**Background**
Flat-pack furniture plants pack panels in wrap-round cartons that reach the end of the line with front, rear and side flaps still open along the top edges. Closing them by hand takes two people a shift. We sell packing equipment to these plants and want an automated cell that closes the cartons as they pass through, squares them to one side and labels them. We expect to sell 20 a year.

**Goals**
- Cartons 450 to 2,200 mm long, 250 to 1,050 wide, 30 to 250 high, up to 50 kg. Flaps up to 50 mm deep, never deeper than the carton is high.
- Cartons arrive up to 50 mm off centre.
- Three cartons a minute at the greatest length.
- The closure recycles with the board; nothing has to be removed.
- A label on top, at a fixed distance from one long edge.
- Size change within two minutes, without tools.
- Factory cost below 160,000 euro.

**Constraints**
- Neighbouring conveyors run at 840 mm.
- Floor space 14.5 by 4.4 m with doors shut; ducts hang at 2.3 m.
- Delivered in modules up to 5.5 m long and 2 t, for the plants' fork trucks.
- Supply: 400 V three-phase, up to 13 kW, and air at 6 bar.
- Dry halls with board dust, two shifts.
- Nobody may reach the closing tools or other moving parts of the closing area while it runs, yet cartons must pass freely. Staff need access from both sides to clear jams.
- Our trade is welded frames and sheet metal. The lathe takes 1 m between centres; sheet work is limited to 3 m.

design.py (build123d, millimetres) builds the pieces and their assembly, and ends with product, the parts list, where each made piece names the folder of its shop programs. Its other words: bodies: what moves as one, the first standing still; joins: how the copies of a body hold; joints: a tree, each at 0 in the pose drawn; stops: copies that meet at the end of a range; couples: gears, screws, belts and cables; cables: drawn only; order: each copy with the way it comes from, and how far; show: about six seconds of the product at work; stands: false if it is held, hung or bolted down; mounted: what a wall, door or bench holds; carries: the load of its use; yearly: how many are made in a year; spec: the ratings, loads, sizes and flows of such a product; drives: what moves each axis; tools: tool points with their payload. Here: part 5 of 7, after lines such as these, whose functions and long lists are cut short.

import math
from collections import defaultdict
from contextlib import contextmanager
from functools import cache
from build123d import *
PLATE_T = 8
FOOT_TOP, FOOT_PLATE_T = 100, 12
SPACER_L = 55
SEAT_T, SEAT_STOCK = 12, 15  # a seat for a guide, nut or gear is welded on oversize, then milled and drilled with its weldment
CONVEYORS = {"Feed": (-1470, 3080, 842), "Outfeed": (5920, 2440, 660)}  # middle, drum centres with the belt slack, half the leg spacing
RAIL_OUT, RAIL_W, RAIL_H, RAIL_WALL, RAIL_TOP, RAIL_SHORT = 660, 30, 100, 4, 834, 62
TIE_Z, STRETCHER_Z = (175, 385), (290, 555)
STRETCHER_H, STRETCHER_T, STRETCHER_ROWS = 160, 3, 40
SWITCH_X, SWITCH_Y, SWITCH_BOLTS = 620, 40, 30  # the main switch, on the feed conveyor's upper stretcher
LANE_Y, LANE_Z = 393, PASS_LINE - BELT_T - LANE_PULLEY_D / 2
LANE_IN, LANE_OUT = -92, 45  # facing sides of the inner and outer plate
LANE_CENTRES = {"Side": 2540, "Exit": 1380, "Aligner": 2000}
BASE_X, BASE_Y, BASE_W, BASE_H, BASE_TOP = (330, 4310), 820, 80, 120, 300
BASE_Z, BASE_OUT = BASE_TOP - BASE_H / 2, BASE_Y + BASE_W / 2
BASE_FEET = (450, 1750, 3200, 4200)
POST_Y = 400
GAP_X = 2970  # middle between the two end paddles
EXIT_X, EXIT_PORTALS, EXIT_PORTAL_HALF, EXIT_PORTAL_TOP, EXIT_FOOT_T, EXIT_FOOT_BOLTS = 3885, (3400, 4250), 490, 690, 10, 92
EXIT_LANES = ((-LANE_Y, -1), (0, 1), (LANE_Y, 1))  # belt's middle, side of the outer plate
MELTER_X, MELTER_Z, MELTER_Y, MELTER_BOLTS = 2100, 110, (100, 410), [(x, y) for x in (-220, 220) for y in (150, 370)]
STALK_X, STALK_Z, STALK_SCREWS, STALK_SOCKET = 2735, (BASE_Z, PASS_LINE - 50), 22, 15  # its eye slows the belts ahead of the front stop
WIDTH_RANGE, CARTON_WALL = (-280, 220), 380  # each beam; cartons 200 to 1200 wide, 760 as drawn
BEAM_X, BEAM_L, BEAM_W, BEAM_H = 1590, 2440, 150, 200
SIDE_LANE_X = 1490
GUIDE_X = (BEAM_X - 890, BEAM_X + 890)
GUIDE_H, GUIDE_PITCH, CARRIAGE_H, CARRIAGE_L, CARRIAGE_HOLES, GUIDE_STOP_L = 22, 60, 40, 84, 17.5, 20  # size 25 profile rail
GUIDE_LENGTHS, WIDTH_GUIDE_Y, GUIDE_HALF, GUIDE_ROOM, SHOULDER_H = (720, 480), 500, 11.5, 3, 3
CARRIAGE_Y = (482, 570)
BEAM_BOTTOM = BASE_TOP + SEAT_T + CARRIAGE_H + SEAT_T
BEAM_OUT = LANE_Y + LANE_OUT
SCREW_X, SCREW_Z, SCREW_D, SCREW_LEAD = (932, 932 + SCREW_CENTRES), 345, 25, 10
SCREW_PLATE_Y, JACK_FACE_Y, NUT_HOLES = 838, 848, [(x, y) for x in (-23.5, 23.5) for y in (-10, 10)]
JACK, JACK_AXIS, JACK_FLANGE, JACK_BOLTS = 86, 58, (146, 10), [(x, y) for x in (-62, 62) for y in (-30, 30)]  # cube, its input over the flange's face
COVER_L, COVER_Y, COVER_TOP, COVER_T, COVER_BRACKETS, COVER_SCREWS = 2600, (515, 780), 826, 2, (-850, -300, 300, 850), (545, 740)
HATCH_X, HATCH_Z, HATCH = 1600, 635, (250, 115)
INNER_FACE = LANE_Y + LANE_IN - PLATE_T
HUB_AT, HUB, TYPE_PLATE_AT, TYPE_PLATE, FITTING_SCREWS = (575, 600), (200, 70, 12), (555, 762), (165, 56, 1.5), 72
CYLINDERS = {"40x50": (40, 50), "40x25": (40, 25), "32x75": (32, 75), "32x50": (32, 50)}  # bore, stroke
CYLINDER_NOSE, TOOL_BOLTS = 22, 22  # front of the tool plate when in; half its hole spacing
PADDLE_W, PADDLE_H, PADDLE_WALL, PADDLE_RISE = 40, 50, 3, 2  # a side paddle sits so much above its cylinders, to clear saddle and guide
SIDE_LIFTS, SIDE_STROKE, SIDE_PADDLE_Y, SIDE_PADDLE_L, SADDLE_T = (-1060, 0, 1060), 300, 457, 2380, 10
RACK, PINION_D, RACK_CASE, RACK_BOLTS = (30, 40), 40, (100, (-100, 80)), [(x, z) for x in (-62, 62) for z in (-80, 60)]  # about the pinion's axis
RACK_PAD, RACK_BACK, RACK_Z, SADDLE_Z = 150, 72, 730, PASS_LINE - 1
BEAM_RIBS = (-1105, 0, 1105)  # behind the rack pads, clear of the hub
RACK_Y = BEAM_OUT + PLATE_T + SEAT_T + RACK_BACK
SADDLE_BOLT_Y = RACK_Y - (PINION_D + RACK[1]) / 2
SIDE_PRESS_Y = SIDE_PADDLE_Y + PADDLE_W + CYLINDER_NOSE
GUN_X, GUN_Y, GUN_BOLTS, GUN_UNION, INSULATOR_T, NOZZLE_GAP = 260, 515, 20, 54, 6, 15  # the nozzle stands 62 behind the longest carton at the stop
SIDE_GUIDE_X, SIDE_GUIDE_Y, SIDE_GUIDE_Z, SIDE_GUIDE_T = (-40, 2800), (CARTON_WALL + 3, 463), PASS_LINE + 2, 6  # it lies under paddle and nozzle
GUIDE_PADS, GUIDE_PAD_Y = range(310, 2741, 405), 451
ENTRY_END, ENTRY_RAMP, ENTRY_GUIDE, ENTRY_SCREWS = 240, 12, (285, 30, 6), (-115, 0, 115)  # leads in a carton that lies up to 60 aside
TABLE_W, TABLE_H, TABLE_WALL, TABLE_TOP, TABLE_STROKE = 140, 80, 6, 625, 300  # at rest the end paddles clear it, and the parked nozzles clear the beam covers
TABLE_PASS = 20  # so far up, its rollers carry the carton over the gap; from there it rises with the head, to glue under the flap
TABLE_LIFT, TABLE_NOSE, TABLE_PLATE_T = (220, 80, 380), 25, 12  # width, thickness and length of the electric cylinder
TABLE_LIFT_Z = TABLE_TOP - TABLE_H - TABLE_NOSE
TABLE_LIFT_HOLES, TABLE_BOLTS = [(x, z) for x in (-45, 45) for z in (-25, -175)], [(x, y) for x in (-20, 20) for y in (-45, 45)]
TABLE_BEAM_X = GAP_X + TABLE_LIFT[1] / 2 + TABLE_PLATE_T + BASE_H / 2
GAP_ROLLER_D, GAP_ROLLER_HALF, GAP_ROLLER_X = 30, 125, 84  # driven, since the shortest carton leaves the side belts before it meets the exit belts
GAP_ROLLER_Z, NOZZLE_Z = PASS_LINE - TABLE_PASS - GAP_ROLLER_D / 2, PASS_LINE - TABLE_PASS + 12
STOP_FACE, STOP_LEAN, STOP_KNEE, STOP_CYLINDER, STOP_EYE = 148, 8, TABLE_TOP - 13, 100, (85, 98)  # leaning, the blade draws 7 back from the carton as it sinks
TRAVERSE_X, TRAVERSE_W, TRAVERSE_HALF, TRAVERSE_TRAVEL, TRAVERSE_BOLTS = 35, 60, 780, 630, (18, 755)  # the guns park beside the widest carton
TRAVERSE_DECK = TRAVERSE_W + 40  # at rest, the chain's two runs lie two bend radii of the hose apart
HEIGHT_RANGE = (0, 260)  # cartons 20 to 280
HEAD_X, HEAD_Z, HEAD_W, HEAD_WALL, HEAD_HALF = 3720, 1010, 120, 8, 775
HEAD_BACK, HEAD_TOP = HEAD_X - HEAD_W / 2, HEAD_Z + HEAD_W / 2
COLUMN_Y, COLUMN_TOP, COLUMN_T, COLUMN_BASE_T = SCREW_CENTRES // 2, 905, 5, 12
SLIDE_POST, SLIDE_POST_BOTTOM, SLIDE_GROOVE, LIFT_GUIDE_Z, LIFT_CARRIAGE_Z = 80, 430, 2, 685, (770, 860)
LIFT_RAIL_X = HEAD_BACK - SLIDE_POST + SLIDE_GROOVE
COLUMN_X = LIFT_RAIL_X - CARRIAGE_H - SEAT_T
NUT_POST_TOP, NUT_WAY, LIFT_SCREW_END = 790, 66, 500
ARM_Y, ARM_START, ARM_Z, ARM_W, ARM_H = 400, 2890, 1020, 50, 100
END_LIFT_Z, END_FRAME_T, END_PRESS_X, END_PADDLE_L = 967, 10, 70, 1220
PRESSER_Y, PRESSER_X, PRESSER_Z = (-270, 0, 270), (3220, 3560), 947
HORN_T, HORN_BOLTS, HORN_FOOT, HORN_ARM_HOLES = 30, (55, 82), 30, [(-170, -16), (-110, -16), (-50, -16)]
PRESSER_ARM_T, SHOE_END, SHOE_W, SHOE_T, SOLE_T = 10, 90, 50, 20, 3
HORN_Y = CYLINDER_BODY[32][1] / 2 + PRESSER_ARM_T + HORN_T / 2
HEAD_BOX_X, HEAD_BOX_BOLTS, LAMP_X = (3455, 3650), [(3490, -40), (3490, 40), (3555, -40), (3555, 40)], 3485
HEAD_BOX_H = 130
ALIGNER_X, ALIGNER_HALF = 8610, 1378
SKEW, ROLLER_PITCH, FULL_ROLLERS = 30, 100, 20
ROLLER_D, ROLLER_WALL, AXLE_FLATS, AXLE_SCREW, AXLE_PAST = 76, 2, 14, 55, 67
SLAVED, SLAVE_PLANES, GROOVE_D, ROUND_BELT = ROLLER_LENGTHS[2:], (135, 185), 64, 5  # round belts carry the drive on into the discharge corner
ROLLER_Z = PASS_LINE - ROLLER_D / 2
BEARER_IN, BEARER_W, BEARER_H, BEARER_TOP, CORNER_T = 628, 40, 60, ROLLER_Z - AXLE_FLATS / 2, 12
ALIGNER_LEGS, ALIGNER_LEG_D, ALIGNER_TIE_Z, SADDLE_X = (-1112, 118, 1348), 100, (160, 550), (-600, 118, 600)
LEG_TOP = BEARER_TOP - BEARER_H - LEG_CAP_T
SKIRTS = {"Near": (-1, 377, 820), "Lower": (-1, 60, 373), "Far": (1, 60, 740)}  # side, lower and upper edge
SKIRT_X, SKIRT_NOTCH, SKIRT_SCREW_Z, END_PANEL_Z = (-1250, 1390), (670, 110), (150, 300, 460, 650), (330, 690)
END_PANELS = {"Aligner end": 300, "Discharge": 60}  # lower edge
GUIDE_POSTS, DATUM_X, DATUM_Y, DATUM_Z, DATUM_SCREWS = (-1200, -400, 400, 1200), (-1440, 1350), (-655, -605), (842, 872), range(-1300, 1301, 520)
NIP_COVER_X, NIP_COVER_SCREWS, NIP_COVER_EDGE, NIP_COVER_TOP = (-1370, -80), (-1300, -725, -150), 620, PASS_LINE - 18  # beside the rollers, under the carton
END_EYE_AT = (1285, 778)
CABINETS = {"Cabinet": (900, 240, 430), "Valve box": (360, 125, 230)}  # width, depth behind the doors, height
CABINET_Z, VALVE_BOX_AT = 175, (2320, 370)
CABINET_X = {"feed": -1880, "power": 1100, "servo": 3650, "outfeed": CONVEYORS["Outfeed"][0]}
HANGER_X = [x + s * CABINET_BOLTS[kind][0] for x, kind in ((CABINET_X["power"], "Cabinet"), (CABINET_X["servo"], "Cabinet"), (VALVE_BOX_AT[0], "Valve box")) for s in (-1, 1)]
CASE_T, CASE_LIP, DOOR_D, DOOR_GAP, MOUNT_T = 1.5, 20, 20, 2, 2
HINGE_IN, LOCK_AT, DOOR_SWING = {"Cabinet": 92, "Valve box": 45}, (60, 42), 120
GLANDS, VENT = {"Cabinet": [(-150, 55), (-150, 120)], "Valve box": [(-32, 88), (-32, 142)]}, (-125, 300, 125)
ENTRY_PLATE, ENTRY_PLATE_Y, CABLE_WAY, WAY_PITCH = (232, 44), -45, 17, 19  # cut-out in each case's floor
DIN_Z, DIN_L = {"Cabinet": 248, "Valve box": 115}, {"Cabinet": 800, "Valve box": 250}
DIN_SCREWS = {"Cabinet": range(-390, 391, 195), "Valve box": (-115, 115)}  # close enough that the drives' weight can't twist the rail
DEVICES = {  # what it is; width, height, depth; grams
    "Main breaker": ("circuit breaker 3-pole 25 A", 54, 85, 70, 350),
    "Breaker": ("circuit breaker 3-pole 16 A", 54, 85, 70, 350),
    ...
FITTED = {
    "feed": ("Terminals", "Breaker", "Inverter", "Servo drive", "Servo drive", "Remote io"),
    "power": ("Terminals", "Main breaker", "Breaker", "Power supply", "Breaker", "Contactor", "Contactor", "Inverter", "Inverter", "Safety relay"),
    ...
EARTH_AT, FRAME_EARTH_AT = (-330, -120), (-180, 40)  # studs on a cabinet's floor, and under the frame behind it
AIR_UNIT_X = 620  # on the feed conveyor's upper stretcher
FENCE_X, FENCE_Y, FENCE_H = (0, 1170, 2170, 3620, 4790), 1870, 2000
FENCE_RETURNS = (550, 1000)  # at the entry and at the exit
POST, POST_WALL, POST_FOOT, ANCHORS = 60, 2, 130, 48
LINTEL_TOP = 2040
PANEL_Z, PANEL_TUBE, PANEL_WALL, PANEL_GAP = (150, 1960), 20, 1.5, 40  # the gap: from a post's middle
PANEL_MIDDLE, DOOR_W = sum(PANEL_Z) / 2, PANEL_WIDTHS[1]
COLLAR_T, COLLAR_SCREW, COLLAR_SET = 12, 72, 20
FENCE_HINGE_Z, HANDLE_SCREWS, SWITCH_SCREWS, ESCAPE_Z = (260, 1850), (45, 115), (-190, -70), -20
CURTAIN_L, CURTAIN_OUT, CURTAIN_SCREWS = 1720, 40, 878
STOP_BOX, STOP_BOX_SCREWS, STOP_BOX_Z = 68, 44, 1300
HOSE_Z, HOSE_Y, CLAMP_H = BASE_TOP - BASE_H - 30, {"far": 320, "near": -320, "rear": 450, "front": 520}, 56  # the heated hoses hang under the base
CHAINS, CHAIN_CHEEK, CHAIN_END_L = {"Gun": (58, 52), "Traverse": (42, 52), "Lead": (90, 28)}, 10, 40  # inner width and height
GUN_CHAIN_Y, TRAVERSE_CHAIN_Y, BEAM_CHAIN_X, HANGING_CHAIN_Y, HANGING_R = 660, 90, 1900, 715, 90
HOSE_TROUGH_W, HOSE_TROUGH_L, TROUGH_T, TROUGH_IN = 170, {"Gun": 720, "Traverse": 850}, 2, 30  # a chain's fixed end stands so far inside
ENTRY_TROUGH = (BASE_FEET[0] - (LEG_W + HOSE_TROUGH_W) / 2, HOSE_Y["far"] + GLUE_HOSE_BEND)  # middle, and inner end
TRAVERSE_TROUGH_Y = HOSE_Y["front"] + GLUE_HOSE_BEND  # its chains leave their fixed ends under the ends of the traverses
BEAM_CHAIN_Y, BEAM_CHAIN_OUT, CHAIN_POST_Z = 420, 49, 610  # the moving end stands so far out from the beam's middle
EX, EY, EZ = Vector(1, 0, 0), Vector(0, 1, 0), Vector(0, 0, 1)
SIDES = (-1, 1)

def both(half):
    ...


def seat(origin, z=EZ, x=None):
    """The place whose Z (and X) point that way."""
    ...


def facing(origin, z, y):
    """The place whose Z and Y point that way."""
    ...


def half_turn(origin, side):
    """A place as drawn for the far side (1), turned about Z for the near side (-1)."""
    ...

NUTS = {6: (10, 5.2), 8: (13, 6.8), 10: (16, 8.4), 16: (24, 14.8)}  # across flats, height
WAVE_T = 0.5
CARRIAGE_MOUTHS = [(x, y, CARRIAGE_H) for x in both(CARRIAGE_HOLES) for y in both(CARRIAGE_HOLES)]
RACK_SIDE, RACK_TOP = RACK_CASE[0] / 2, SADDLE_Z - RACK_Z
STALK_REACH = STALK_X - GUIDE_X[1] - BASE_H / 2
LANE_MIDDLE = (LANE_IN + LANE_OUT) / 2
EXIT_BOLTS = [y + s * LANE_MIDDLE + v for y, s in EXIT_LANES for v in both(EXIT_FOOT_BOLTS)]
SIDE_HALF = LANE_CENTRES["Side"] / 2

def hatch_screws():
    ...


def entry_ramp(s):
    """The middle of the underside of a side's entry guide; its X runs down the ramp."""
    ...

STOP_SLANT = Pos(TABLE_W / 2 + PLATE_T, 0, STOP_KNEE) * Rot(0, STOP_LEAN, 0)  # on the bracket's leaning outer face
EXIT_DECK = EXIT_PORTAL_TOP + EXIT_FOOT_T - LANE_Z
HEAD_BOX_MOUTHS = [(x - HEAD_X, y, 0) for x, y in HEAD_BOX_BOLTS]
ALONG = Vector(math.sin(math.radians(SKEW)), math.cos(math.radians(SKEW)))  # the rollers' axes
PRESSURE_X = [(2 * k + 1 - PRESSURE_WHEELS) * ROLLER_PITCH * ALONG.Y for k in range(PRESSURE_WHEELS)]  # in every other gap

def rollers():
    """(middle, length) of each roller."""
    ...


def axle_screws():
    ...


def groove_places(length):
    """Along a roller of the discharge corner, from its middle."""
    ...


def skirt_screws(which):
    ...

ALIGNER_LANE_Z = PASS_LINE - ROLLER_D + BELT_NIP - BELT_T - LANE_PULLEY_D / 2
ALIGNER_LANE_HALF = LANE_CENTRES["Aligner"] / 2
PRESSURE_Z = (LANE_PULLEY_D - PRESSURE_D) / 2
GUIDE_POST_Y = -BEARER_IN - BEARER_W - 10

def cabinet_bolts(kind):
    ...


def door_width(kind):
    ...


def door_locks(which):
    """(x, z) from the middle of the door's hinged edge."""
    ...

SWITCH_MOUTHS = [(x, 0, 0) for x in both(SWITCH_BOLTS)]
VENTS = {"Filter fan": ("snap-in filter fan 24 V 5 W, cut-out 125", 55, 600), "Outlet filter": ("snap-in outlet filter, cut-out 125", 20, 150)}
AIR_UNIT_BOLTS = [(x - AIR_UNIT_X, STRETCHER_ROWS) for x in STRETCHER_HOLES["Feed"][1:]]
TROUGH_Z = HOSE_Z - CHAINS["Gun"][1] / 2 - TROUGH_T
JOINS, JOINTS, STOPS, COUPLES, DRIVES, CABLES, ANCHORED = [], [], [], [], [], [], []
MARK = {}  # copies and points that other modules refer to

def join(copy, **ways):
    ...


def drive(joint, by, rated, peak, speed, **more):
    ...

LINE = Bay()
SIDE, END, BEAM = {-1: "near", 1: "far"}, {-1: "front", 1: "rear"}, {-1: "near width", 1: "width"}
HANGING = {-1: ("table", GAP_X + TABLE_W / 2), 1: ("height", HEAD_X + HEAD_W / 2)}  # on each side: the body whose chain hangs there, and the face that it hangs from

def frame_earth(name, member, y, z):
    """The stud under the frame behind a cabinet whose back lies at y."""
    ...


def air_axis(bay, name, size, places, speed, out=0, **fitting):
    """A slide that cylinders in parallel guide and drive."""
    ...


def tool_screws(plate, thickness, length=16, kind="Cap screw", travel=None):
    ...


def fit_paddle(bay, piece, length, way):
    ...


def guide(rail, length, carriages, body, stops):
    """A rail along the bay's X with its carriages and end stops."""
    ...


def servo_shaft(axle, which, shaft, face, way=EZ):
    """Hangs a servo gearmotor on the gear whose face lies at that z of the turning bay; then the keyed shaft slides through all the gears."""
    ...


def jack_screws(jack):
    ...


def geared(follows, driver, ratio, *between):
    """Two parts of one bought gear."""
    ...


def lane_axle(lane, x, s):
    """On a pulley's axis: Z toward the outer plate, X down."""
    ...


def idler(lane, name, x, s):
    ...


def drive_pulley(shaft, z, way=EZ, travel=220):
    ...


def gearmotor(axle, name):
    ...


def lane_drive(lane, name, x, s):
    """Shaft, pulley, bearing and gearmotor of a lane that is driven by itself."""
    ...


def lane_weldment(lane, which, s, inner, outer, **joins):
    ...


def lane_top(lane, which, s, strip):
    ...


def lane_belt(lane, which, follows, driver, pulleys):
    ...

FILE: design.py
def station_base():
    bay, middle, portals = LINE, sum(BASE_X) / 2, {}
    with bay.group("station base", EZ, 50):
        near = bay.put("Base runner", (middle, -BASE_Y, BASE_Z))
        cross = {x: bay.put(f"{'Stalk' if x == GUIDE_X[1] else 'Base'} cross beam", (x, 0, BASE_Z), EY, weld=near) for x in (*GUIDE_X, TABLE_BEAM_X, *EXIT_PORTALS, HEAD_X)}
        far = bay.put("Base runner", (middle, BASE_Y, BASE_Z), EY, weld=list(cross.values()))
        for s, runner in zip(SIDES, (near, far)):
            legs = [bay.put("Base leg", (x, s * BASE_Y, FOOT_TOP + FOOT_PLATE_T), -EZ, weld=runner) for x in BASE_FEET]
            for x, leg in zip(BASE_FEET, legs):
                bay.put("Foot plate", (x, s * BASE_Y, FOOT_TOP), -EZ, weld=leg)
            bay.put(f"{SIDE[s].title()} trough", half_turn((ENTRY_TROUGH[0], s * ENTRY_TROUGH[1], TROUGH_Z), s), -EX, weld=[runner, legs[0]])
            bay.put("Chain post", half_turn((HANGING[s][1] + 2 * HANGING_R + CHAINS["Lead"][1] + PLATE_T / 2, 0, 0), s), weld=runner)
            for x in GUIDE_X:
                bay.put("Rail seat", (x, s * WIDTH_GUIDE_Y, BASE_TOP), weld=cross[x])
            head_columns(s, runner, cross[HEAD_X])
        for x in SCREW_X:
            bay.put("Screw plate", (x, -SCREW_PLATE_Y - PLATE_T / 2, SCREW_Z), weld=near)
            bay.put("Jack plate", facing((x, JACK_FACE_Y - SEAT_T, SCREW_Z), EY, EZ), weld=far)
        bay.put("Beam trough", (BEAM_CHAIN_X, 0, BASE_TOP), weld=[near, far])
        bay.put("Traverse trough", (GAP_X, TRAVERSE_TROUGH_Y, BASE_TOP), weld=far)
        for which, y in HOSE_Y.items():
            x = GUIDE_X[which in END.values()]
            bay.put("Hose clamp", (x, y, BASE_TOP - BASE_H), -EZ, weld=cross[x])
        bay.put("Melter shelf", (MELTER_X, BASE_OUT, MELTER_Z), EY, weld=far)
        for x in HANGER_X:
            bay.put("Cabinet hanger", (x, -BASE_OUT - PLATE_T / 2, 0), -EY, weld=near)
        for name in ("power", "servo"):
            frame_earth(name, near, -BASE_OUT - PLATE_T, BASE_TOP - BASE_H)
        bay.put("Table plate", (TABLE_BEAM_X - (BASE_H + TABLE_PLATE_T) / 2, 0, 0), -EX, weld=cross[TABLE_BEAM_X])
        for x in EXIT_PORTALS:
            posts = [bay.put("Portal post", (x, y, BASE_TOP), weld=cross[x]) for y in both(POST_Y)]
            portals[x] = bay.put("Exit portal", (x, 0, EXIT_PORTAL_TOP - 40), weld=posts)
        for s, runner in zip(SIDES, (near, far)):
            for e, x in zip(SIDES, BASE_X):
                bay.plug("80x120x6", (x, s * BASE_Y, BASE_Z), EX * e, EY, runner)
            for x in EXIT_PORTALS:
                bay.plug("80x80x6", (x, s * EXIT_PORTAL_HALF, EXIT_PORTAL_TOP - 40), EY * s, EX, portals[x])
        bay.feet([(x, s * BASE_Y, FOOT_TOP) for s in SIDES for x in BASE_FEET])
    for s in SIDES:
        bay.chain_end("Gun", f"{SIDE[s]} gun", "fixed", half_turn((GUN_X, s * (ENTRY_TROUGH[1] + TROUGH_IN), TROUGH_Z + TROUGH_T), s), sheet=True)
        bay.chain_end("Lead", BEAM[s], "fixed", half_turn((BEAM_CHAIN_X, s * BEAM_CHAIN_Y, BASE_TOP + TROUGH_T), s), sheet=True)
        bay.chain_end("Traverse", f"{END[s]} gun", "fixed", (GAP_X + s * TRAVERSE_X, TRAVERSE_TROUGH_Y + TROUGH_IN, BASE_TOP + TROUGH_T), sheet=True)
        name, face = HANGING[s]
        bay.chain_end("Lead", name, "fixed", facing((face + 2 * HANGING_R + CHAINS["Lead"][1], s * HANGING_CHAIN_Y, CHAIN_POST_Z), -EX, -EZ))
    stalk = bay.sub((STALK_X - STALK_REACH, 0, STALK_Z[0]))
    stand = stalk.place("Stalk")
    stalk.step([stand, bay.place("Stalk eye", (STALK_X, 0, STALK_Z[1]), press=stand)], EX, 30)
    stalk.screws("Button screw", 5, 10, [(4, y, 0) for y in both(STALK_SCREWS)], EX)


def melter():
    bay = MARK["melter"] = LINE.sub((MELTER_X, BASE_OUT, MELTER_Z))
    bay.put("Melter", way=EY, travel=400)
    bay.screws("Cap screw", 8, 16, [(x, y, -4) for x, y in MELTER_BOLTS], -EZ)


def width_axis():
    bay = LINE
    for s in (1, -1):
        bay.joint(BEAM[s], "slide", (GUIDE_X[0], s * CARRIAGE_Y[0], BASE_TOP + SEAT_T + GUIDE_H), EY * s, range=list(WIDTH_RANGE))
        reach = [y - WIDTH_GUIDE_Y + end + k * (CARRIAGE_L + GUIDE_STOP_L) / 2 for y, end, k in zip(CARRIAGE_Y, WIDTH_RANGE, SIDES)]
        for x in GUIDE_X:
            rail = bay.sub(seat((x, s * WIDTH_GUIDE_Y, BASE_TOP + SEAT_T), EZ, EY * s))
            blocks, stops = guide(rail, GUIDE_LENGTHS[0], [y - WIDTH_GUIDE_Y for y in CARRIAGE_Y], BEAM[s], reach)
        STOPS.extend({"joint": BEAM[s], "at": end, "between": pair} for end, *pair in zip(WIDTH_RANGE, blocks, stops))
    origin = (SCREW_X[0], JACK_FACE_Y + JACK_AXIS, SCREW_Z)
    axle = bay.joint("width shaft", "hinge", origin, EX).sub(seat(origin, EX, -EZ))
    for x, name in zip(SCREW_X, ("width screw", "second width screw")):
        axis, jack = bay.sub(seat((x, 0, SCREW_Z), EY, EZ)), bay.sub(seat((x, JACK_FACE_Y, SCREW_Z), EY, EX))
        unit = seat((0, 0, -SCREW_PLATE_Y), EZ, EY)
        with bay.group("width screw"):
            screw, sleeve = axis.joint(name, "hinge", (0, 0, 0), EZ).place("Width screw"), axle.place("Width jack input", (0, 0, x - SCREW_X[0]))
            nuts = [bay.on(BEAM[s]).place("Width nut", seat((x, s * (BEAM_OUT + SEAT_T), SCREW_Z), EY * s, EX)) for s in SIDES]
            bay.step([jack.place("Width jack"), sleeve, screw, *nuts])
            axis.bearing(unit, name, -EZ, 120)
        axis.bearing_screws(unit)
        jack_screws(jack)
        if x == SCREW_X[0]:
            geared(name, "width", -360 / SCREW_LEAD, screw, nuts[1])
            geared(BEAM[-1], name, -SCREW_LEAD / 360, nuts[0], screw)
            geared("width shaft", name, 1, sleeve, screw)
        else:
            geared(name, "width shaft", 1, screw, sleeve)
    drive("width", servo_shaft(axle, "Screw", "Jack", JACK / 2, -EZ), 1900, 5700, 165, brake=True)  # 2.4 N m x 3 on a lead of 10, at 85 %, shared by two beams


def glue_gun(bay, piece):
    tops = [Vector(0, y, INSULATOR_T + 40) for y in both(GUN_BOLTS)]
    bay.put("Gun insulator", travel=20)
    bay.put(piece, (0, 0, INSULATOR_T), travel=20)
    bay.step([bay.place("Wave washer", p) for p in tops], EZ, 10)
    bay.screws("Cap screw", 5, 55, [p + EZ * WAVE_T for p in tops], EZ)
    return bay


def paddle_lift(bay, s):
    """Three racks on one shaft lift a side's paddle and gun. Gives the bay that rises."""
    name, middle = f"{SIDE[s]} paddle lift", bay.sub(half_turn((BEAM_X, s * RACK_Y, RACK_Z), s))
    middle.joint(name, "slide", (0, -PINION_D / 2, 0), EZ, range=[0, SIDE_STROKE])
    axle = middle.joint(f"{SIDE[s]} paddle shaft", "hinge", (0, 0, 0), -EX).sub(seat((0, 0, 0), -EX, -EZ))
    for x in SIDE_LIFTS:
        gear = middle.sub((x, 0, 0))
        case, rack, pinion = gear.place("Rack case"), gear.on(name).place("Rack"), axle.place("Rack pinion", (0, 0, -x))
        gear.step([case, rack, pinion], EY)
        gear.screws("Cap screw", 8, 20, [(u, 10 - RACK_BACK, z) for u, z in RACK_BOLTS], EY)
        if not x:
            geared(axle.body, name, 360 / (math.pi * PINION_D), pinion, rack)
            STOPS.extend({"joint": name, "at": end, "between": [rack, case]} for end in (0, SIDE_STROKE))
    drive(name, servo_shaft(axle, "Paddle", "Paddle", RACK_SIDE, -EZ * s), 1300, 3800, 500, brake=True)  # 2.4 N m x 12 on a radius of 20, at 90 %
    return bay.on(name)

def side_beam(s):
    bay, side, lifts = LINE.on(BEAM[s]), SIDE[s], [BEAM_X + x for x in SIDE_LIFTS]
    lane, middle, deck = bay.sub((SIDE_LANE_X, s * LANE_Y, LANE_Z)), s * (BEAM_OUT - BEAM_W / 2), BEAM_BOTTOM + BEAM_H
    with bay.group("side beam", EZ, 700):
        box = bay.put("Side beam", (BEAM_X, middle, BEAM_BOTTOM + BEAM_H / 2))
        for x in GUIDE_X:
            pad = bay.put("Beam pad", half_turn((x, 0, BEAM_BOTTOM - SEAT_T), s), -EZ, weld=box)
            bay.put("Beam gusset", half_turn((x, 0, BEAM_BOTTOM), s), EY * s, 170, weld=[box, pad])
        for x in SCREW_X:
            bay.put("Nut bracket", facing((x, s * BEAM_OUT, SCREW_Z), EY * s, EZ), EY * s, weld=box)
        bay.earth_stud(BEAM[s], (BEAM_CHAIN_X - 130, middle + s * 25, deck), box)
        ribs = [lane.put("Beam rib", half_turn((BEAM_X + x - SIDE_LANE_X, 0, 0), s), weld=box) for x in BEAM_RIBS]
        _, outer = lane_weldment(lane, "Side", s, "Inner plate", "Outer plate", weld=[box, *ribs])
        join(outer, weld=[box, *ribs])
        for x in lifts:
            bay.put("Rack pad", facing((x, s * (BEAM_OUT + PLATE_T), RACK_Z), EY * s, EZ), EY * s, weld=outer)
        for x in COVER_BRACKETS:
            bay.put("Cover bracket", half_turn((BEAM_X + x, 0, COVER_TOP - COVER_T - 20), s), EY * s, weld=outer)
        for x in GUIDE_PADS:
            bay.put("Guide pad", half_turn((x, 0, SIDE_GUIDE_Z), s), weld=outer)
        for e in SIDES:
            bay.plug("150x200x4", (BEAM_X + e * BEAM_L / 2, middle, BEAM_BOTTOM + BEAM_H / 2), EX * e, EY, box)
        bay.chain_end("Lead", BEAM[s], "moving", half_turn((BEAM_CHAIN_X, middle + s * BEAM_CHAIN_OUT, deck), s))
        lane_top(lane, "Side", s, "Side wear strip" if s > 0 else "Near wear strip")
        for piece, (x, z), length, seat_at in [("Sensor hub", HUB_AT, 16, HUB[2] - 4)] + [("Type plate", TYPE_PLATE_AT, 8, TYPE_PLATE[2])] * (s > 0):
            fitting = bay.sub(seat((x, s * INNER_FACE, z), -EY * s, EX))
            fitting.put(piece, travel=30)
            fitting.screws("Button screw", 5, length, [(u, 0, seat_at) for u in both(FITTING_SCREWS)], EZ, 35)
        y = s * (INNER_FACE - 1)
        bay.put("Hatch", (HATCH_X, y, HATCH_Z), -EY * s)
        bay.screws("Button screw", 5, 8, [(HATCH_X + x, y - s, HATCH_Z + z) for x, z in hatch_screws()], -EY * s)
        pulleys = [idler(lane, f"{side} idler", SIDE_HALF, s), lane_drive(lane, f"{side} belt", -SIDE_HALF, s)]
        lane_belt(lane, "Side", f"{side} idler", f"{side} belt", pulleys)
        lift = paddle_lift(bay, s)
    bay.screws("Cap screw", 6, 20, [(x + u, s * (y + v), BEAM_BOTTOM) for x in GUIDE_X for y in CARRIAGE_Y for u, v, _ in CARRIAGE_MOUTHS], EZ)
    bay.screws("Cap screw", 6, 20, [(x + u, s * (BEAM_OUT + SEAT_T + 10), SCREW_Z + v) for x in SCREW_X for u, v in NUT_HOLES], EY * s, 250)
    bay.put(f"{side.title()} side guide", travel=30)
    bay.screws("Countersunk screw", 6, 16, [(x, s * GUIDE_PAD_Y, SIDE_GUIDE_Z + SIDE_GUIDE_T) for x in GUIDE_PADS], EZ)
    ramp = bay.sub(entry_ramp(s))
    ramp.put("Entry guide", travel=20)
    ramp.screws("Countersunk screw", 5, 12, [(x, 0, ENTRY_GUIDE[2]) for x in ENTRY_SCREWS], EZ)
    bay.sub(half_turn((BEAM_X, 0, COVER_TOP), s)).put("Beam cover", way=EY, travel=300)
    bay.screws("Button screw", 4, 8, [(BEAM_X + x, s * y, COVER_TOP) for x in COVER_BRACKETS for y in COVER_SCREWS], EZ)
    top = SADDLE_Z + SADDLE_T
    for x in lifts:
        lift.put(f"{side.title()} gun saddle" if x == lifts[0] else "Press saddle", half_turn((x, 0, SADDLE_Z), s))
        lift.screws("Countersunk screw", 8, 20, [(x + u, s * SADDLE_BOLT_Y, top) for u in both(TOOL_BOLTS)], EZ)
    plates = air_axis(lift, f"{side} paddle press", "32x75", [facing((x, s * SIDE_PRESS_Y, top), -EY * s, EZ) for x in lifts], 200)
    fit_paddle(plates[1].sub((0, PADDLE_RISE, PADDLE_W / 2)), "Side paddle", SIDE_PADDLE_L, EY)
    for plate in plates:
        tool_screws(plate, PADDLE_WALL, 12, travel=PADDLE_W + 12)
    MARK[f"{side} gun"] = glue_gun(lift.sub(half_turn((GUN_X, s * GUN_Y, top), s)), "Side gun")
    lift.chain_end("Gun", f"{side} gun", "moving", half_turn((GUN_X, s * GUN_CHAIN_Y, top), s))


PADDLES_UP = {"end paddle lift": -CYLINDERS["40x50"][1]}


def gap_table():
    mount, z = LINE.sub(facing((GAP_X + TABLE_LIFT[1] / 2, 0, TABLE_LIFT_Z), EZ, -EX)), TABLE_TOP - TABLE_H / 2
    bay = LINE.joint("table", "slide", (GAP_X, 0, TABLE_LIFT_Z), EZ, range=[0, TABLE_STROKE], after={"height": HEIGHT_RANGE[1], **PADDLES_UP})
    by = [mount.place("Table lift"), mount.on("table").place("Table lift rod")]
    mount.step(by, EZ, 400)
    mount.screws("Cap screw", 8, 80, [(x, TABLE_LIFT[1] - 10, v) for x, v in TABLE_LIFT_HOLES], EY, 90)
    STOPS.extend({"joint": "table", "at": end, "between": by[::-1]} for end in (0, TABLE_STROKE))
    drive("table", by, 1350, 4000, 450, brake=True)  # 2.4 N m on a lead of 10
    MARK["table lift"] = mount
    with bay.group("gap table", EZ, 400):
        table = bay.put("Gap table", (GAP_X, 0, z))
        bay.earth_stud("table", seat((GAP_X + TABLE_W / 2, 130 - HANGING_CHAIN_Y, z), EX, EZ), table)
        for e in SIDES:
            bracket = bay.put("Stop bracket", half_turn((GAP_X, 0, 0), e), EX * e, weld=table)
            for s in SIDES:
                bay.put("Roller ear", half_turn((GAP_X + e * GAP_ROLLER_X, s * (GAP_ROLLER_HALF + PLATE_T / 2), GAP_ROLLER_Z), e), EY * s, weld=bracket)
        for s in SIDES:
            bay.plug("140x80x6", (GAP_X, s * TRAVERSE_HALF, z), EY * s, EX, table)
    bay.screws("Cap screw", 8, 20, [(GAP_X + x, y, TABLE_TOP - TABLE_H + TABLE_WALL) for x, y in TABLE_BOLTS], EZ, TABLE_H + 20)
    bay.chain_end("Lead", "table", "moving", facing((GAP_X + TABLE_W / 2, -HANGING_CHAIN_Y, z), EX, -EZ))
    for e in SIDES:
        slant = bay.sub(half_turn((GAP_X, 0, 0), e) * STOP_SLANT)
        (plate,) = air_axis(slant, f"{END[e]} stop", "32x50", [facing((0, 0, STOP_CYLINDER), EZ, EX)], 250, way=EZ, travel=200)
        plate.put("Stop blade", Rot(0, 0, 90))
        tool_screws(plate, 4)
        MARK[f"{END[e]} eye"] = slant.photocell((0, *STOP_EYE), EX, EZ, "Slanted photocell")
        axle, name = bay.sub(seat((GAP_X + e * GAP_ROLLER_X, 0, GAP_ROLLER_Z), EY, EZ)), f"{END[e]} gap roller"
        by = [axle.place("Gap roller axle"), axle.joint(name, "hinge", (0, 0, 0), EZ).place("Gap roller")]
        axle.step(by, EX, 40)
        for s in SIDES:
            axle.screws("Button screw", 6, 16, [(0, 0, s * (GAP_ROLLER_HALF + PLATE_T))], EZ * s)
        drive(name, by, 0.6, 1.2, 1900)
    for e in SIDES:
        name, bed = f"{END[e]} gun", bay.sub((GAP_X + e * TRAVERSE_X, 0, TABLE_TOP))
        carriage = bed.sub((0, -TRAVERSE_TRAVEL, 0)).joint(name, "slide", (0, 0, TRAVERSE_W), EY, range=[0, 2 * TRAVERSE_TRAVEL], after={**PADDLES_UP, "table": TABLE_PASS})
        by = [bed.place("Traverse"), carriage.place("Traverse carriage")]
        bed.step(by, -EY, 2 * TRAVERSE_HALF + 10)
        bed.screws("Cap screw", 6, 55, [(x, y, TRAVERSE_W - 12) for x in both(TRAVERSE_BOLTS[0]) for y in both(TRAVERSE_BOLTS[1])], EZ)
        MARK[name] = glue_gun(carriage.sub(half_turn((0, 0, TRAVERSE_DECK), e)), "Traverse gun")
        carriage.chain_end("Traverse", name, "moving", (0, TRAVERSE_CHAIN_Y, TRAVERSE_DECK))
        STOPS.extend({"joint": name, "at": end, "between": by[::-1]} for end in (0, 2 * TRAVERSE_TRAVEL))
        drive(name, by, 270, 800, 1200)  # 1.27 N m x 5 on a pulley of 130 a turn


def exit_lanes():
    half, lanes, idlers = LANE_CENTRES["Exit"] / 2, [], []
    for k, (y, s) in enumerate(EXIT_LANES):
        lane, plate = LINE.sub((EXIT_X, y, LANE_Z)), "Exit plate" if y else "Middle plate"
        with lane.group("exit lane", EZ, 200):
            plates = lane_weldment(lane, "Exit", s, plate, plate)
            for x in EXIT_PORTALS:
                lane.put("Exit foot", (x - EXIT_X, s * LANE_MIDDLE, EXIT_DECK - EXIT_FOOT_T), -EZ, weld=plates)
            lane_top(lane, "Exit", s, "Exit wear strip" if y else "Middle wear strip")
            idlers.append(idler(lane, f"exit idler {k + 1}", -half, s))
        lanes.append(lane)
    LINE.screws("Cap screw", 6, 16, [(x, y, EXIT_PORTAL_TOP + EXIT_FOOT_T) for x in EXIT_PORTALS for y in EXIT_BOLTS], EZ)
    name = "exit belts"
    lanes[0].joint(name, "hinge", (half, 0, 0), EY)
    axle = lane_axle(lanes[0], half, -1)
    units = [seat((0, 0, -LANE_Y - y - s * LANE_IN), -EZ * s, EY) for y, s in EXIT_LANES]
    with LINE.group("exit drive", EZ, 110):
        shaft = axle.on(name)
        shaft.put("Exit shaft")
        axle.bearing(units[1], name, EZ, 540)
        axle.bearing(units[0], name, EZ, 310)
        pulleys = [drive_pulley(shaft, 0, EZ, 260), drive_pulley(shaft, -LANE_Y, -EZ, 500)]
        axle.bearing(units[2], name, -EZ, 150)
        pulleys.append(drive_pulley(shaft, -2 * LANE_Y, -EZ, 100))
    for unit in units:
        axle.bearing_screws(unit)
    gearmotor(axle, name)
    for k, lane in enumerate(lanes):
        lane_belt(lane, "Exit", f"exit idler {k + 1}", name, [idlers[k], pulleys[k]])


def head_columns(s, runner, cross):
    """The head's fixed guide column and nut post on one side of the base."""
    base = LINE.put("Column base", (HEAD_X, s * COLUMN_Y, BASE_TOP) if s > 0 else seat((HEAD_X, -COLUMN_Y, BASE_TOP + COLUMN_BASE_T), -EZ, EX), weld=[runner, cross])
    column = LINE.put("Lift column", (COLUMN_X, s * COLUMN_Y, 0), weld=base)
    LINE.put("Carriage pad", seat((COLUMN_X, s * COLUMN_Y, 0), EX, EZ), EX, 20, weld=column)
    post = LINE.put("Nut post", (HEAD_X, s * COLUMN_Y, 0), weld=base)
    LINE.put("Nut seat", (HEAD_X, s * COLUMN_Y, NUT_POST_TOP), weld=post)


def presser(bay, name, y):
    """Both cylinders are regulated to 3 bar, 480 N together."""
    horn, face = bay.sub((HEAD_BACK, y + HORN_Y, HEAD_TOP)), -HORN_T / 2 - PRESSER_ARM_T
    with bay.group("presser", EZ, 250):
        horn.put("Presser horn")
        horn.put("Presser arm", (0, face + PRESSER_ARM_T / 2, 0), -EY)
        horn.screws("Cap screw", 8, 25, [(x, face, z) for x, z in HORN_ARM_HOLES], -EY)
        plates = air_axis(horn, name, "32x50", [facing((x - HEAD_BACK, face, PRESSER_Z - HEAD_TOP), -EZ, -EY) for x in PRESSER_X], 170)
        shoe = plates[0].put("Presser shoe")
        for plate in plates:
            tool_screws(plate, SHOE_T, 30, "Countersunk screw")
        plates[0].put("Presser sole", (0, 0, SHOE_T), glue=shoe)
    horn.screws("Cap screw", 8, 40, [(x, 0, HORN_FOOT) for x in HORN_BOLTS], EZ)


def head_lift(bay):
    """Rails, and two screw jacks on one shaft; the head stands on their nuts."""
    origin, gap = (HEAD_X, COLUMN_Y, HEAD_TOP + SEAT_T + JACK_AXIS), (CARRIAGE_L + GUIDE_STOP_L) / 2
    axle = bay.joint("lift shaft", "hinge", origin, -EY).sub(seat(origin, -EY, EX))
    for s in (1, -1):
        rail = bay.sub(seat((LIFT_RAIL_X, s * COLUMN_Y, LIFT_GUIDE_Z), -EX, EZ))
        low, high = (z - LIFT_GUIDE_Z for z in LIFT_CARRIAGE_Z)
        blocks, stops = guide(rail, GUIDE_LENGTHS[1], (low, high), "frame", (low - gap - HEIGHT_RANGE[1], high + gap))
        name, axis = f"{SIDE[s]} lift screw", bay.sub((HEAD_X, s * COLUMN_Y, 0))
        jack = axis.sub(seat((0, 0, HEAD_TOP + SEAT_T), EZ, -EY))
        screw, sleeve = axis.joint(name, "hinge", (0, 0, HEAD_TOP), EZ).place("Lift screw"), axle.place("Lift jack input", (0, 0, (1 - s) * COLUMN_Y))
        nut = axis.on("frame").place("Lift nut", (0, 0, NUT_POST_TOP + SEAT_T))
        bay.step([jack.place("Lift jack"), sleeve, screw, nut], EZ, HEAD_TOP + SEAT_T - LIFT_SCREW_END + 10)
        jack_screws(jack)
        if s > 0:
            STOPS.extend({"joint": "height", "at": end, "between": pair} for end, *pair in zip(HEIGHT_RANGE[::-1], stops, blocks))
            geared(name, "height", 360 / SCREW_LEAD, screw, nut)
            geared("lift shaft", name, 1, sleeve, screw)
        else:
            geared(name, "lift shaft", 1, screw, sleeve)
    drive("height", servo_shaft(axle, "Screw", "Jack", JACK / 2), 3800, 11400, 165, brake=True)  # 2.4 N m x 3 on a lead of 10, at 85 %


def head():
    post_x = HEAD_BACK - SLIDE_POST / 2
    bay = LINE.joint("height", "slide", (LIFT_RAIL_X - GUIDE_H, COLUMN_Y, LIFT_CARRIAGE_Z[0]), EZ, range=list(HEIGHT_RANGE))
    with bay.group("head", EZ, 500):
        beam = bay.put("Head beam", (HEAD_X, 0, HEAD_Z))
        posts = [bay.put("Slide post", (post_x, s * COLUMN_Y, 0), -EX, weld=beam) for s in SIDES]
        arms = [bay.put("Head arm", (GAP_X, s * (ARM_Y + ARM_W / 2), ARM_Z), -EX, weld=beam) for s in SIDES]
        bay.put("Head shelf", (HEAD_X, COLUMN_Y, HEAD_TOP), weld=posts[1])
        for s in SIDES:
            bay.put("Jack seat", seat((HEAD_X, s * COLUMN_Y, HEAD_TOP), EZ, EY), weld=beam)
        bay.earth_stud("height", seat((HEAD_X + HEAD_W / 2, HANGING_CHAIN_Y - 130, HEAD_Z), EX, EZ), beam)
        bay.plug("80x80x8", (post_x, -COLUMN_Y, HEAD_TOP), EZ, EX, posts[0])
        for s, arm in zip(SIDES, arms):
            bay.plug("50x100x6", (ARM_START, s * (ARM_Y + ARM_W / 2), ARM_Z), -EX, EY, arm)
            bay.plug("120x120x8", (HEAD_X, s * HEAD_HALF, HEAD_Z), EY * s, EX, beam)
        bay.chain_end("Lead", "height", "moving", facing((HEAD_X + HEAD_W / 2, HANGING_CHAIN_Y, HEAD_Z), EX, -EZ))
        box = MARK["head terminal"] = bay.sub((HEAD_X, COLUMN_Y, HEAD_TOP + PLATE_T))
        box.put("Head valve terminal")
        box.screws("Cap screw", 6, 16, [(x, y, -PLATE_T) for x, y, _ in HEAD_BOX_MOUTHS], -EZ)
        box.put("Signal lamp", (LAMP_X - HEAD_X, 0, HEAD_BOX_H), travel=20)
        for k, y in enumerate(PRESSER_Y):
            presser(bay, f"presser {k + 1}", y)
        head_lift(bay)
        stroke = CYLINDERS["40x50"][1]
        plates = air_axis(bay, "end paddle lift", "40x50", [facing((GAP_X, s * ARM_Y, END_LIFT_Z), -EZ, -EY * s) for s in SIDES], 200, stroke)
        frame = bay.on("end paddle lift").sub((GAP_X, 0, plates[0].point()[2]))
        frame.put("End paddle frame", way=-EZ)
        for plate in plates:
            tool_screws(plate, END_FRAME_T, 20)
        for e in SIDES:  # regulated to 2 bar, 250 N: half the grip of a single presser's rubber sole and the belt under it
            (plate,) = air_axis(frame, f"{END[e]} paddle press", "40x25", [facing((e * END_PRESS_X, 0, -END_FRAME_T), EX * e, -EZ)], 100)
            fit_paddle(plate.sub((0, 0, PADDLE_W / 2)), "End paddle", END_PADDLE_L, EY)
            tool_screws(plate, PADDLE_WALL, 12, travel=PADDLE_W + 12)
    for s in SIDES:
        LINE.screws("Cap screw", 6, 25, [(COLUMN_X - COLUMN_T, s * COLUMN_Y + v, z + u) for z in LIFT_CARRIAGE_Z for u, v, _ in CARRIAGE_MOUTHS], -EX, 75)
        LINE.screws("Cap screw", 6, 20, [(HEAD_X + x, s * COLUMN_Y + y, NUT_POST_TOP + SEAT_T + 10) for x, y in NUT_HOLES], EZ, 72)


def aligner():
    bay, leg_y, bearer_z = LINE.sub((ALIGNER_X, 0, 0)), BEARER_IN + ALIGNER_LEG_D / 2, BEARER_TOP - BEARER_H / 2
    lane, name = bay.sub(Pos(0, 0, ALIGNER_LANE_Z) * Rot(0, 0, -SKEW)), "rollers"
    with bay.group("aligner frame", EZ, 50):
        legs, bearers, holders = {}, {}, {}
        for s in SIDES:
            with bay.group("aligner side", EY * s):
                bearers[s] = bay.put("Roller bearer", half_turn((0, s * (BEARER_IN + BEARER_W / 2), bearer_z), s))
                for k, x in enumerate(ALIGNER_LEGS):
                    cap = bay.put("Aligner leg cap", (x, s * leg_y, LEG_TOP), -EZ, weld=bearers[s])
                    legs[x, s] = holders[x, s] = bay.put("Aligner leg", (x, s * leg_y, 0), -EZ, weld=cap)
                    bay.put("Aligner foot plate", (x, s * leg_y, FOOT_TOP), -EZ, weld=legs[x, s])
                    if k:
                        before = ALIGNER_LEGS[k - 1]
                        stretcher = bay.put("Aligner stretcher", ((x + before) / 2, s * (BEARER_IN + 30), ALIGNER_TIE_Z[1]), -EY * s, weld=[legs[x, s], legs[before, s]])
                        holders.update({(u, s): stretcher for u in SADDLE_X if before < u < x})
            if s < 0:
                for x in GUIDE_POSTS:
                    bay.put("Datum post", (x, GUIDE_POST_Y, 0), -EY, weld=bearers[s])
                low = [bay.put("Aligner tie", (x, 0, ALIGNER_TIE_Z[0]), EY, weld=legs[x, s]) for x in ALIGNER_LEGS]
                high = [bay.put("Aligner tie", (x, 0, ALIGNER_TIE_Z[1]), EY, weld=holders[x, s]) for x in SADDLE_X]
        for x, tie in (*zip(ALIGNER_LEGS, low), *zip(SADDLE_X, high)):
            join(tie, weld=holders[x, 1])
        bay.earth_stud("aligner", seat((ALIGNER_LEGS[0], 0, ALIGNER_TIE_Z[0] - 30), -EZ, EY), low[0])
        saddles = [bay.put("Belt saddle", (x, -x * ALONG.X / ALONG.Y, 0), weld=tie) for x, tie in zip(SADDLE_X, high)]
        for y in (LANE_IN - PLATE_T / 2, LANE_OUT + PLATE_T / 2):
            lane.put("Aligner belt plate", (0, y, 0), weld=saddles)
        for e in SIDES:
            end = bay.put("Aligner end tube", (e * (ALIGNER_HALF - 15), 0, BEARER_TOP - CORNER_T - 25), weld=list(bearers.values()))
            bay.put("Corner plate", half_turn((0, 0, BEARER_TOP), e), weld=[end, *bearers.values()])
        for s in SIDES:
            for e in SIDES:
                bay.plug("60x40x4", (e * ALIGNER_HALF, s * (BEARER_IN + BEARER_W / 2), bearer_z), EX * e, EZ, bearers[s])
        bay.feet([(x, s * leg_y, FOOT_TOP) for x, s in legs])
    wheels = [idler(lane, "aligner idler", -ALIGNER_LANE_HALF, 1), lane_drive(lane, name, ALIGNER_LANE_HALF, 1)]
    pressure = {}
    for k, x in enumerate(PRESSURE_X):
        axle, label = lane_axle(lane.sub((0, 0, PRESSURE_Z)), x, 1), f"pressure wheel {k + 1}"
        pressure[label] = axle.joint(label, "hinge", (0, 0, 0), EZ).place("Pressure wheel")
        axle.step([axle.place("Pressure axle"), pressure[label]], -EX)
        axle.screws("Button screw", 8, 20, [(0, 0, LANE_OUT + PLATE_T)], EZ)
        axle.screws("Button screw", 8, 20, [(0, 0, LANE_IN - PLATE_T)], -EZ)
    loop = lane_belt(lane, "Aligner", "aligner idler", name, wheels)
    COUPLES.extend({"follows": label, "drive": name, "between": [wheel, wheels[1]], "belt": loop} for label, wheel in pressure.items())
    shells = []
    for k, (middle, length) in enumerate(rollers()):
        axle, label, grooved = bay.sub(facing(middle + EZ * ROLLER_Z, ALONG, EZ)), f"roller {k + 1}", middle.X > 0 and length in SLAVED
        roller = axle.joint(label, "hinge", (0, 0, 0), EZ)
        with bay.group("roller", EZ, 60):
            shell = roller.put(f"Grooved roller {length}" if grooved else f"Roller {length}")
            pin = axle.put(f"Roller axle {length}", travel=length + AXLE_PAST + 5)
            for e in SIDES:
                at = facing((0, 0, e * length / 2), EZ * e, EY)
                axle.step([roller.place("Roller bearing cup", at, press=shell), axle.place("Roller bearing race", at, press=pin)], EZ * e, AXLE_PAST + 25)
        if length >= SLAVED[0]:  # shorter ones lie beyond the flat belt; in the infeed corner they run free
            COUPLES.append({"follows": label, "drive": name, "between": [shell, wheels[1]], "belt": loop, "crossed": True})
        elif grooved:
            cord = axle.wind("Round belt", (0, 0, groove_places(length)[k % 2]))
            COUPLES.append({"follows": label, "drive": f"roller {k}", "between": [shell, shells[-1]], "belt": cord})
        shells.append(shell)
    bay.screws("Cap screw", 4, 20, [p + EZ * (BEARER_TOP + AXLE_FLATS) for p in axle_screws()], EZ)
    wall, z = BEARER_IN + BEARER_W, sum(DATUM_Z) / 2
    bay.step([bay.place(f"Spacer {SPACER_L}", seat((x, wall, bearer_z), EY)) for x in NIP_COVER_SCREWS], EY, 12)
    bay.put("Nip cover", (0, wall + SPACER_L, bearer_z))
    bay.screws("Button screw", 6, 12, [(x, wall + SPACER_L + 2, bearer_z) for x in NIP_COVER_SCREWS], EY)
    MARK["end eye"] = bay.photocell((END_EYE_AT[0], wall, END_EYE_AT[1]), EY, EZ, "End photocell")
    with bay.group("datum"):
        bay.put("Datum carrier", (0, DATUM_Y[0] - 35, z))
        bay.put("Datum guide", (0, DATUM_Y[0], z), EY)
        bay.screws("Countersunk screw", 6, 60, [(x, DATUM_Y[1], z) for x in DATUM_SCREWS], EY)
    bay.screws("Button screw", 8, 45, [(x, GUIDE_POST_Y, DATUM_Z[1]) for x in GUIDE_POSTS], EZ)
    for e, which, leg in zip(SIDES, END_PANELS, ALIGNER_LEGS[::2]):
        x = leg + e * 30
        bay.put(f"{which} panel", half_turn((x, 0, 0), -e), *((EX, 100) if e > 0 else (-EZ, 280)))
        bay.screws("Button screw", 5, 8, [(x + e * 1.5, y, z) for y in both(leg_y) for z in END_PANEL_Z], EX * e)
    for which, (s, _, _) in SKIRTS.items():
        y = s * (BEARER_IN + ALIGNER_LEG_D)
        bay.put(f"{which} skirt", (0, y, 0), EY * s)
        bay.screws("Button screw", 5, 8, [(x, y + 2 * s, z) for x, z in skirt_screws(which)], EY * s)


def hinged(bay, name, which, axis, heights, post, leaf, side=1, **more):
    """Hangs a door that lies toward -x of its hinges (+x with side -1), and opens toward -y."""
    bay.joint(name, "hinge", (*axis, heights[0]), EZ * side, range=[0, DOOR_SWING], **more)
    for z in heights:
        at = seat((*axis, z), EZ * side, EX * side)
        pair = [bay.on(name).place(f"{which} hinge leaf", at, weld=leaf), bay.place(f"{which} hinge pin", at, weld=post)]
        bay.step(pair, -EY, 70)
    STOPS.append({"joint": name, "at": DOOR_SWING, "between": pair})


def cabinet(name, kind, origin, behind):
    """behind: the thickness of what it is bolted to."""
    bay, (w, d, h), front = LINE.sub(origin), CABINETS[kind], -CABINETS[kind][1] - DOOR_D
    bolts, deck = cabinet_bolts(kind), -CASE_T - NUTS[8][1]
    with bay.group("cabinet", -EY, 60):
        shell = bay.put(f"{kind} shell")
        ends = {s: bay.put(f"{kind} end", (s * (w - CASE_T) / 2, 0, 0), EX * s, weld=shell) for s in SIDES}
        if kind == "Cabinet":
            studs = MARK[name, "earth"] = [bay.sub(seat((*EARTH_AT, z), way, EY)) for z, way in ((CASE_T, EZ), (0, -EZ))]
            for stud in studs:
                stud.put("Earth stud", travel=20, weld=shell)
        bay.put("Entry plate", (0, ENTRY_PLATE_Y, 0), -EZ, 15, snap=shell)
    bay.screws("Hex bolt", 8, 20 if behind < 4 else 30, [(x, behind, z) for x, z in bolts], EY)
    bay.nuts(8, [(x, -CASE_T, z) for x, z in bolts], -EY)
    with bay.group("mounting plate", -EY, d + 10):
        bay.put(f"{kind} mounting plate", (0, deck, 0))
        rail = bay.sub((0, deck - MOUNT_T, DIN_Z[kind]))
        track = rail.put(f"{kind} rail", way=-EY)
        rail.tapping_screws("Short", [(x, -1, 0) for x in DIN_SCREWS[kind]], -EY)
    bay.nuts(8, [(x, deck - MOUNT_T, z) for x, z in bolts], -EY)
    x = 25 - DIN_L[kind] / 2
    for device in FITTED[name]:
        width = DEVICES[device][1]
        rail.put(device, (x + width / 2, 0, 0), -EY, d, snap=track)
        MARK.setdefault((name, device), []).append(rail.sub((x + width / 2, -28, -DEVICES[device][2] / 2)))
        MARK.setdefault((name, "tops"), []).append(Vector(rail.point((x + width / 2, 0, DEVICES[device][2] / 2))))
        x += width + 10
    for s in SIDES:
        bay.step([bay.place("Gland", seat((s * w / 2, y, z), EX * s)) for y, z in GLANDS[kind]], EX * s, 15)
        bay.step([bay.place("Gland nut", seat((s * (w / 2 - CASE_T), y, z), -EX * s)) for y, z in GLANDS[kind]], -EX * s, 15)
    after = {}
    for which, side in ((("Locking", 1), ("Plain", -1)) if kind == "Cabinet" else ((kind, -1),)):
        label = f"{name} {which.split()[-1].lower()} door"
        door = bay.on(label).sub(seat((side * (w / 2 - 0.5), front, h / 2), EZ * side, EX * side))
        # A door with locks is offered up askew and turned square, so that its cams pass behind the lips.
        way_in = {"turn": {"at": door.point((door_locks(which)[0][0], 0, 0)), "axis": door.way(EY), "angle": 30}} if door_locks(which) else {"first": EX * 20}
        with door.group("cabinet door", -EY, **way_in):
            leaf = door.put(f"{which} door")
            if which == "Plain":
                door.put("Door strip", (-door_width(kind), DOOR_D, 0), EY, weld=leaf)
            for k, (x, z) in enumerate(door_locks(which)):
                lock, turn = door.sub(seat((x, CASE_T, z), EY, EZ * math.copysign(1, z))), f"{name} lock {k + 1}"
                lock.step([lock.place("Lock case", weld=leaf), lock.joint(turn, "hinge", (0, 0, 0), EZ, range=[0, 90]).place("Lock cam")], EZ, 25)
                after[turn] = 90
        hinged(bay, label, "Cabinet", (side * w / 2, front - 9), (HINGE_IN[kind], h - HINGE_IN[kind]), ends[side], leaf, side, after=dict(after))
        after[label] = DOOR_SWING
        STOPS.append({"joint": label, "at": 0, "between": [leaf, shell]})
    if kind == "Cabinet":
        for s, vent in zip(SIDES, VENTS):
            bay.put(vent, facing((s * w / 2, *VENT[:2]), EX * s, EZ), EX * s, 60, snap=ends[s])
        studs.append(MARK[f"{name} frame", "earth"])
    MARK[name] = bay


def cabinets():
    for name, x in CABINET_X.items():
        on_station = BASE_X[0] < x < BASE_X[1]
        cabinet(name, "Cabinet", (x, -BASE_OUT - PLATE_T if on_station else -RAIL_OUT, CABINET_Z), PLATE_T if on_station else STRETCHER_T)
    cabinet("valve", "Valve box", (VALVE_BOX_AT[0], -BASE_OUT - PLATE_T, VALVE_BOX_AT[1]), PLATE_T)
    unit = MARK["air unit"] = LINE.sub((CONVEYORS["Feed"][0] + AIR_UNIT_X, -RAIL_OUT, STRETCHER_Z[1]))
    unit.step([unit.place("Air unit"), unit.place("Air knob", seat((-70, -68, -10), -EY))], -EY)
    unit.bolts(20, [(x, -3, z) for x, z in AIR_UNIT_BOLTS], -EY, 3 + STRETCHER_T)
    switch = MARK["main switch"] = LINE.sub((CONVEYORS["Feed"][0] - SWITCH_X, SWITCH_Y - RAIL_OUT, STRETCHER_Z[1] + STRETCHER_H / 2))
    switch.put("Main switch", way=-EY, travel=130)
    switch.screws("Button screw", 5, 10, [(x, y, -STRETCHER_T) for x, y, _ in SWITCH_MOUTHS], -EZ, STRETCHER_H + 15)


def panel(bay, width, middle_rail=None, infill="Mesh"):
    """A framed mesh or sheet along the bay's X, on the frame's +y side. Gives its uprights."""
    left = bay.put("Panel upright", ((PANEL_TUBE - width) / 2, 0, 0))
    heights = (PANEL_Z[0] + PANEL_TUBE / 2, PANEL_MIDDLE, PANEL_Z[1] - PANEL_TUBE / 2)
    rails = [bay.put(middle_rail if middle_rail and z == PANEL_MIDDLE else f"Panel rail {width}", seat((0, 0, z), -EZ if z > PANEL_MIDDLE else EZ, EX), EX, weld=left) for z in heights]
    right = bay.put("Panel upright", ((width - PANEL_TUBE) / 2, 0, 0), EX, weld=rails)
    bay.put(f"{infill} {width}", (0, PANEL_TUBE / 2, PANEL_MIDDLE), EY, 20, weld=[left, right])
    return left, right


def collars(bay, piece, way, travel):
    for z in (PANEL_Z[0] - COLLAR_T, PANEL_Z[1]):
        bay.put(piece, (0, 0, z), way, travel or FENCE_H - z)
        bay.screws("Set screw", 6, 12, [(COLLAR_SET, POST / 2 + 12, z + COLLAR_T / 2)], EY)


def fence_post(x, y):
    """The posts beside the carton openings carry the light curtains, and those at the exit's corners a stop."""
    bay, e, s = LINE.sub((x, y, 0)), 1 if x else -1, 1 if y > 0 else -1
    which = "Curtain" if abs(y) < FENCE_Y else "Stop" if x == FENCE_X[-1] else "Fence"
    with bay.group("fence post", EZ, 20):
        ANCHORED.append(bay.put("Post foot"))
        post = bay.put(f"{which} post", half_turn((0, 0, 0), e), weld=ANCHORED[-1])
        collars(bay, "Post collar", EZ, None)
        bay.plug("60x60x2", (0, 0, FENCE_H - 5), EZ, EX, post)
    if which == "Stop":
        bay.stop_box(f"{SIDE[s]} corner", (POST / 2, 0, STOP_BOX_Z), EX)
    if which == "Curtain":
        face = MARK[e, s, "curtain"] = bay.sub(half_turn((e * POST / 2, 0, PANEL_MIDDLE), e))
        face.put("Curtain sender" if e != s else "Curtain receiver", way=EX)
        face.tapping_screws("Long", [(4, 0, z) for z in both(CURTAIN_SCREWS)], EX)

def fence_door(s):
    """Drawn for the near side; the far one is turned about Z."""
    half, name = (FENCE_X[2] - FENCE_X[1]) / 2, f"{SIDE[s]} door"
    bay = LINE.sub(half_turn((FENCE_X[1] + half, s * FENCE_Y, 0), -s))
    with bay.group("door frame", EZ, 20):
        lintel, posts = bay.put("Lintel", (0, 0, LINTEL_TOP - POST / 2)), []
        for e, piece in zip(SIDES, ("Latch post", "Hinge post")):
            posts.append(bay.put(piece, half_turn((e * half, 0, 0), -e), -EZ, weld=lintel))
            ANCHORED.append(bay.put("Post foot", (e * half, 0, 0), -EZ, weld=posts[-1]))
        door = bay.on(name)
        with door.group("fence door", -EY):
            _, upright = panel(door, DOOR_W, "Handle rail")
        hinged(bay, name, "Fence", (DOOR_W / 2 + 5, -42), FENCE_HINGE_Z, posts[1], upright)
        for e in SIDES:
            collars(bay.sub(half_turn((e * half, 0, 0), e)), "Post fork", EX, 60)
    switch = MARK[f"{name} switch"] = bay.sub((-half, -POST / 2, PANEL_MIDDLE))
    handle = door.sub((-DOOR_W / 2, -PANEL_TUBE / 2, PANEL_MIDDLE))
    pair = []
    for part, piece, points in ((switch, "Door switch", [(0, -5, z) for z in SWITCH_SCREWS]), (handle, "Door handle", [(x, -5, 0) for x in HANDLE_SCREWS])):
        pair.append(part.put(piece, way=-EY))
        part.tapping_screws("Long", points, -EY)
    STOPS.append({"joint": name, "at": 0, "between": pair[::-1]})
    switch.put("Escape button", seat((0, POST, ESCAPE_Z), EY), EY, POST + 20)
    bay.stop_box(name, (-half, POST / 2, STOP_BOX_Z), EY)


def fence():
    for s in SIDES:
        line = [(FENCE_X[0], s * (FENCE_Y - FENCE_RETURNS[0])), *((x, s * FENCE_Y) for x in FENCE_X), (FENCE_X[-1], s * (FENCE_Y - FENCE_RETURNS[1]))]
        fence_door(s)
        for x, y in line:
            if x not in FENCE_X[1:3]:
                fence_post(x, y)
        for a, b in zip(line[::-s], line[::-s][1:]):
            run = Vector(b) - Vector(a)
            width = round(run.length) - 2 * PANEL_GAP
            if {a[0], b[0]} != set(FENCE_X[1:3]):
                bay = LINE.sub(seat(Vector(a) + run / 2, EZ, run))
                ends = (a[0], b[0])
                closed = a[0] == b[0] or FENCE_X[0] in ends or (s > 0 and FENCE_X[2] in ends)  # moving parts within an arm's reach
                with bay.group("panel", -EY, 60):
                    panel(bay, width, infill="Panel sheet" if closed else "Mesh")
                for z, way in ((PANEL_Z[0] + PANEL_WALL, EZ), (PANEL_Z[1] - PANEL_WALL, -EZ)):
                    bay.screws("Cap screw", 6, 12, [(x, 0, z) for x in both(width / 2 + PANEL_GAP - COLLAR_SCREW)], way, 32)


def small_feet(bay, piece, places):
    feet = [bay.place(piece, at) for at in places]
    bay.step(feet, -EZ, 15)
    ANCHORED.extend(feet)
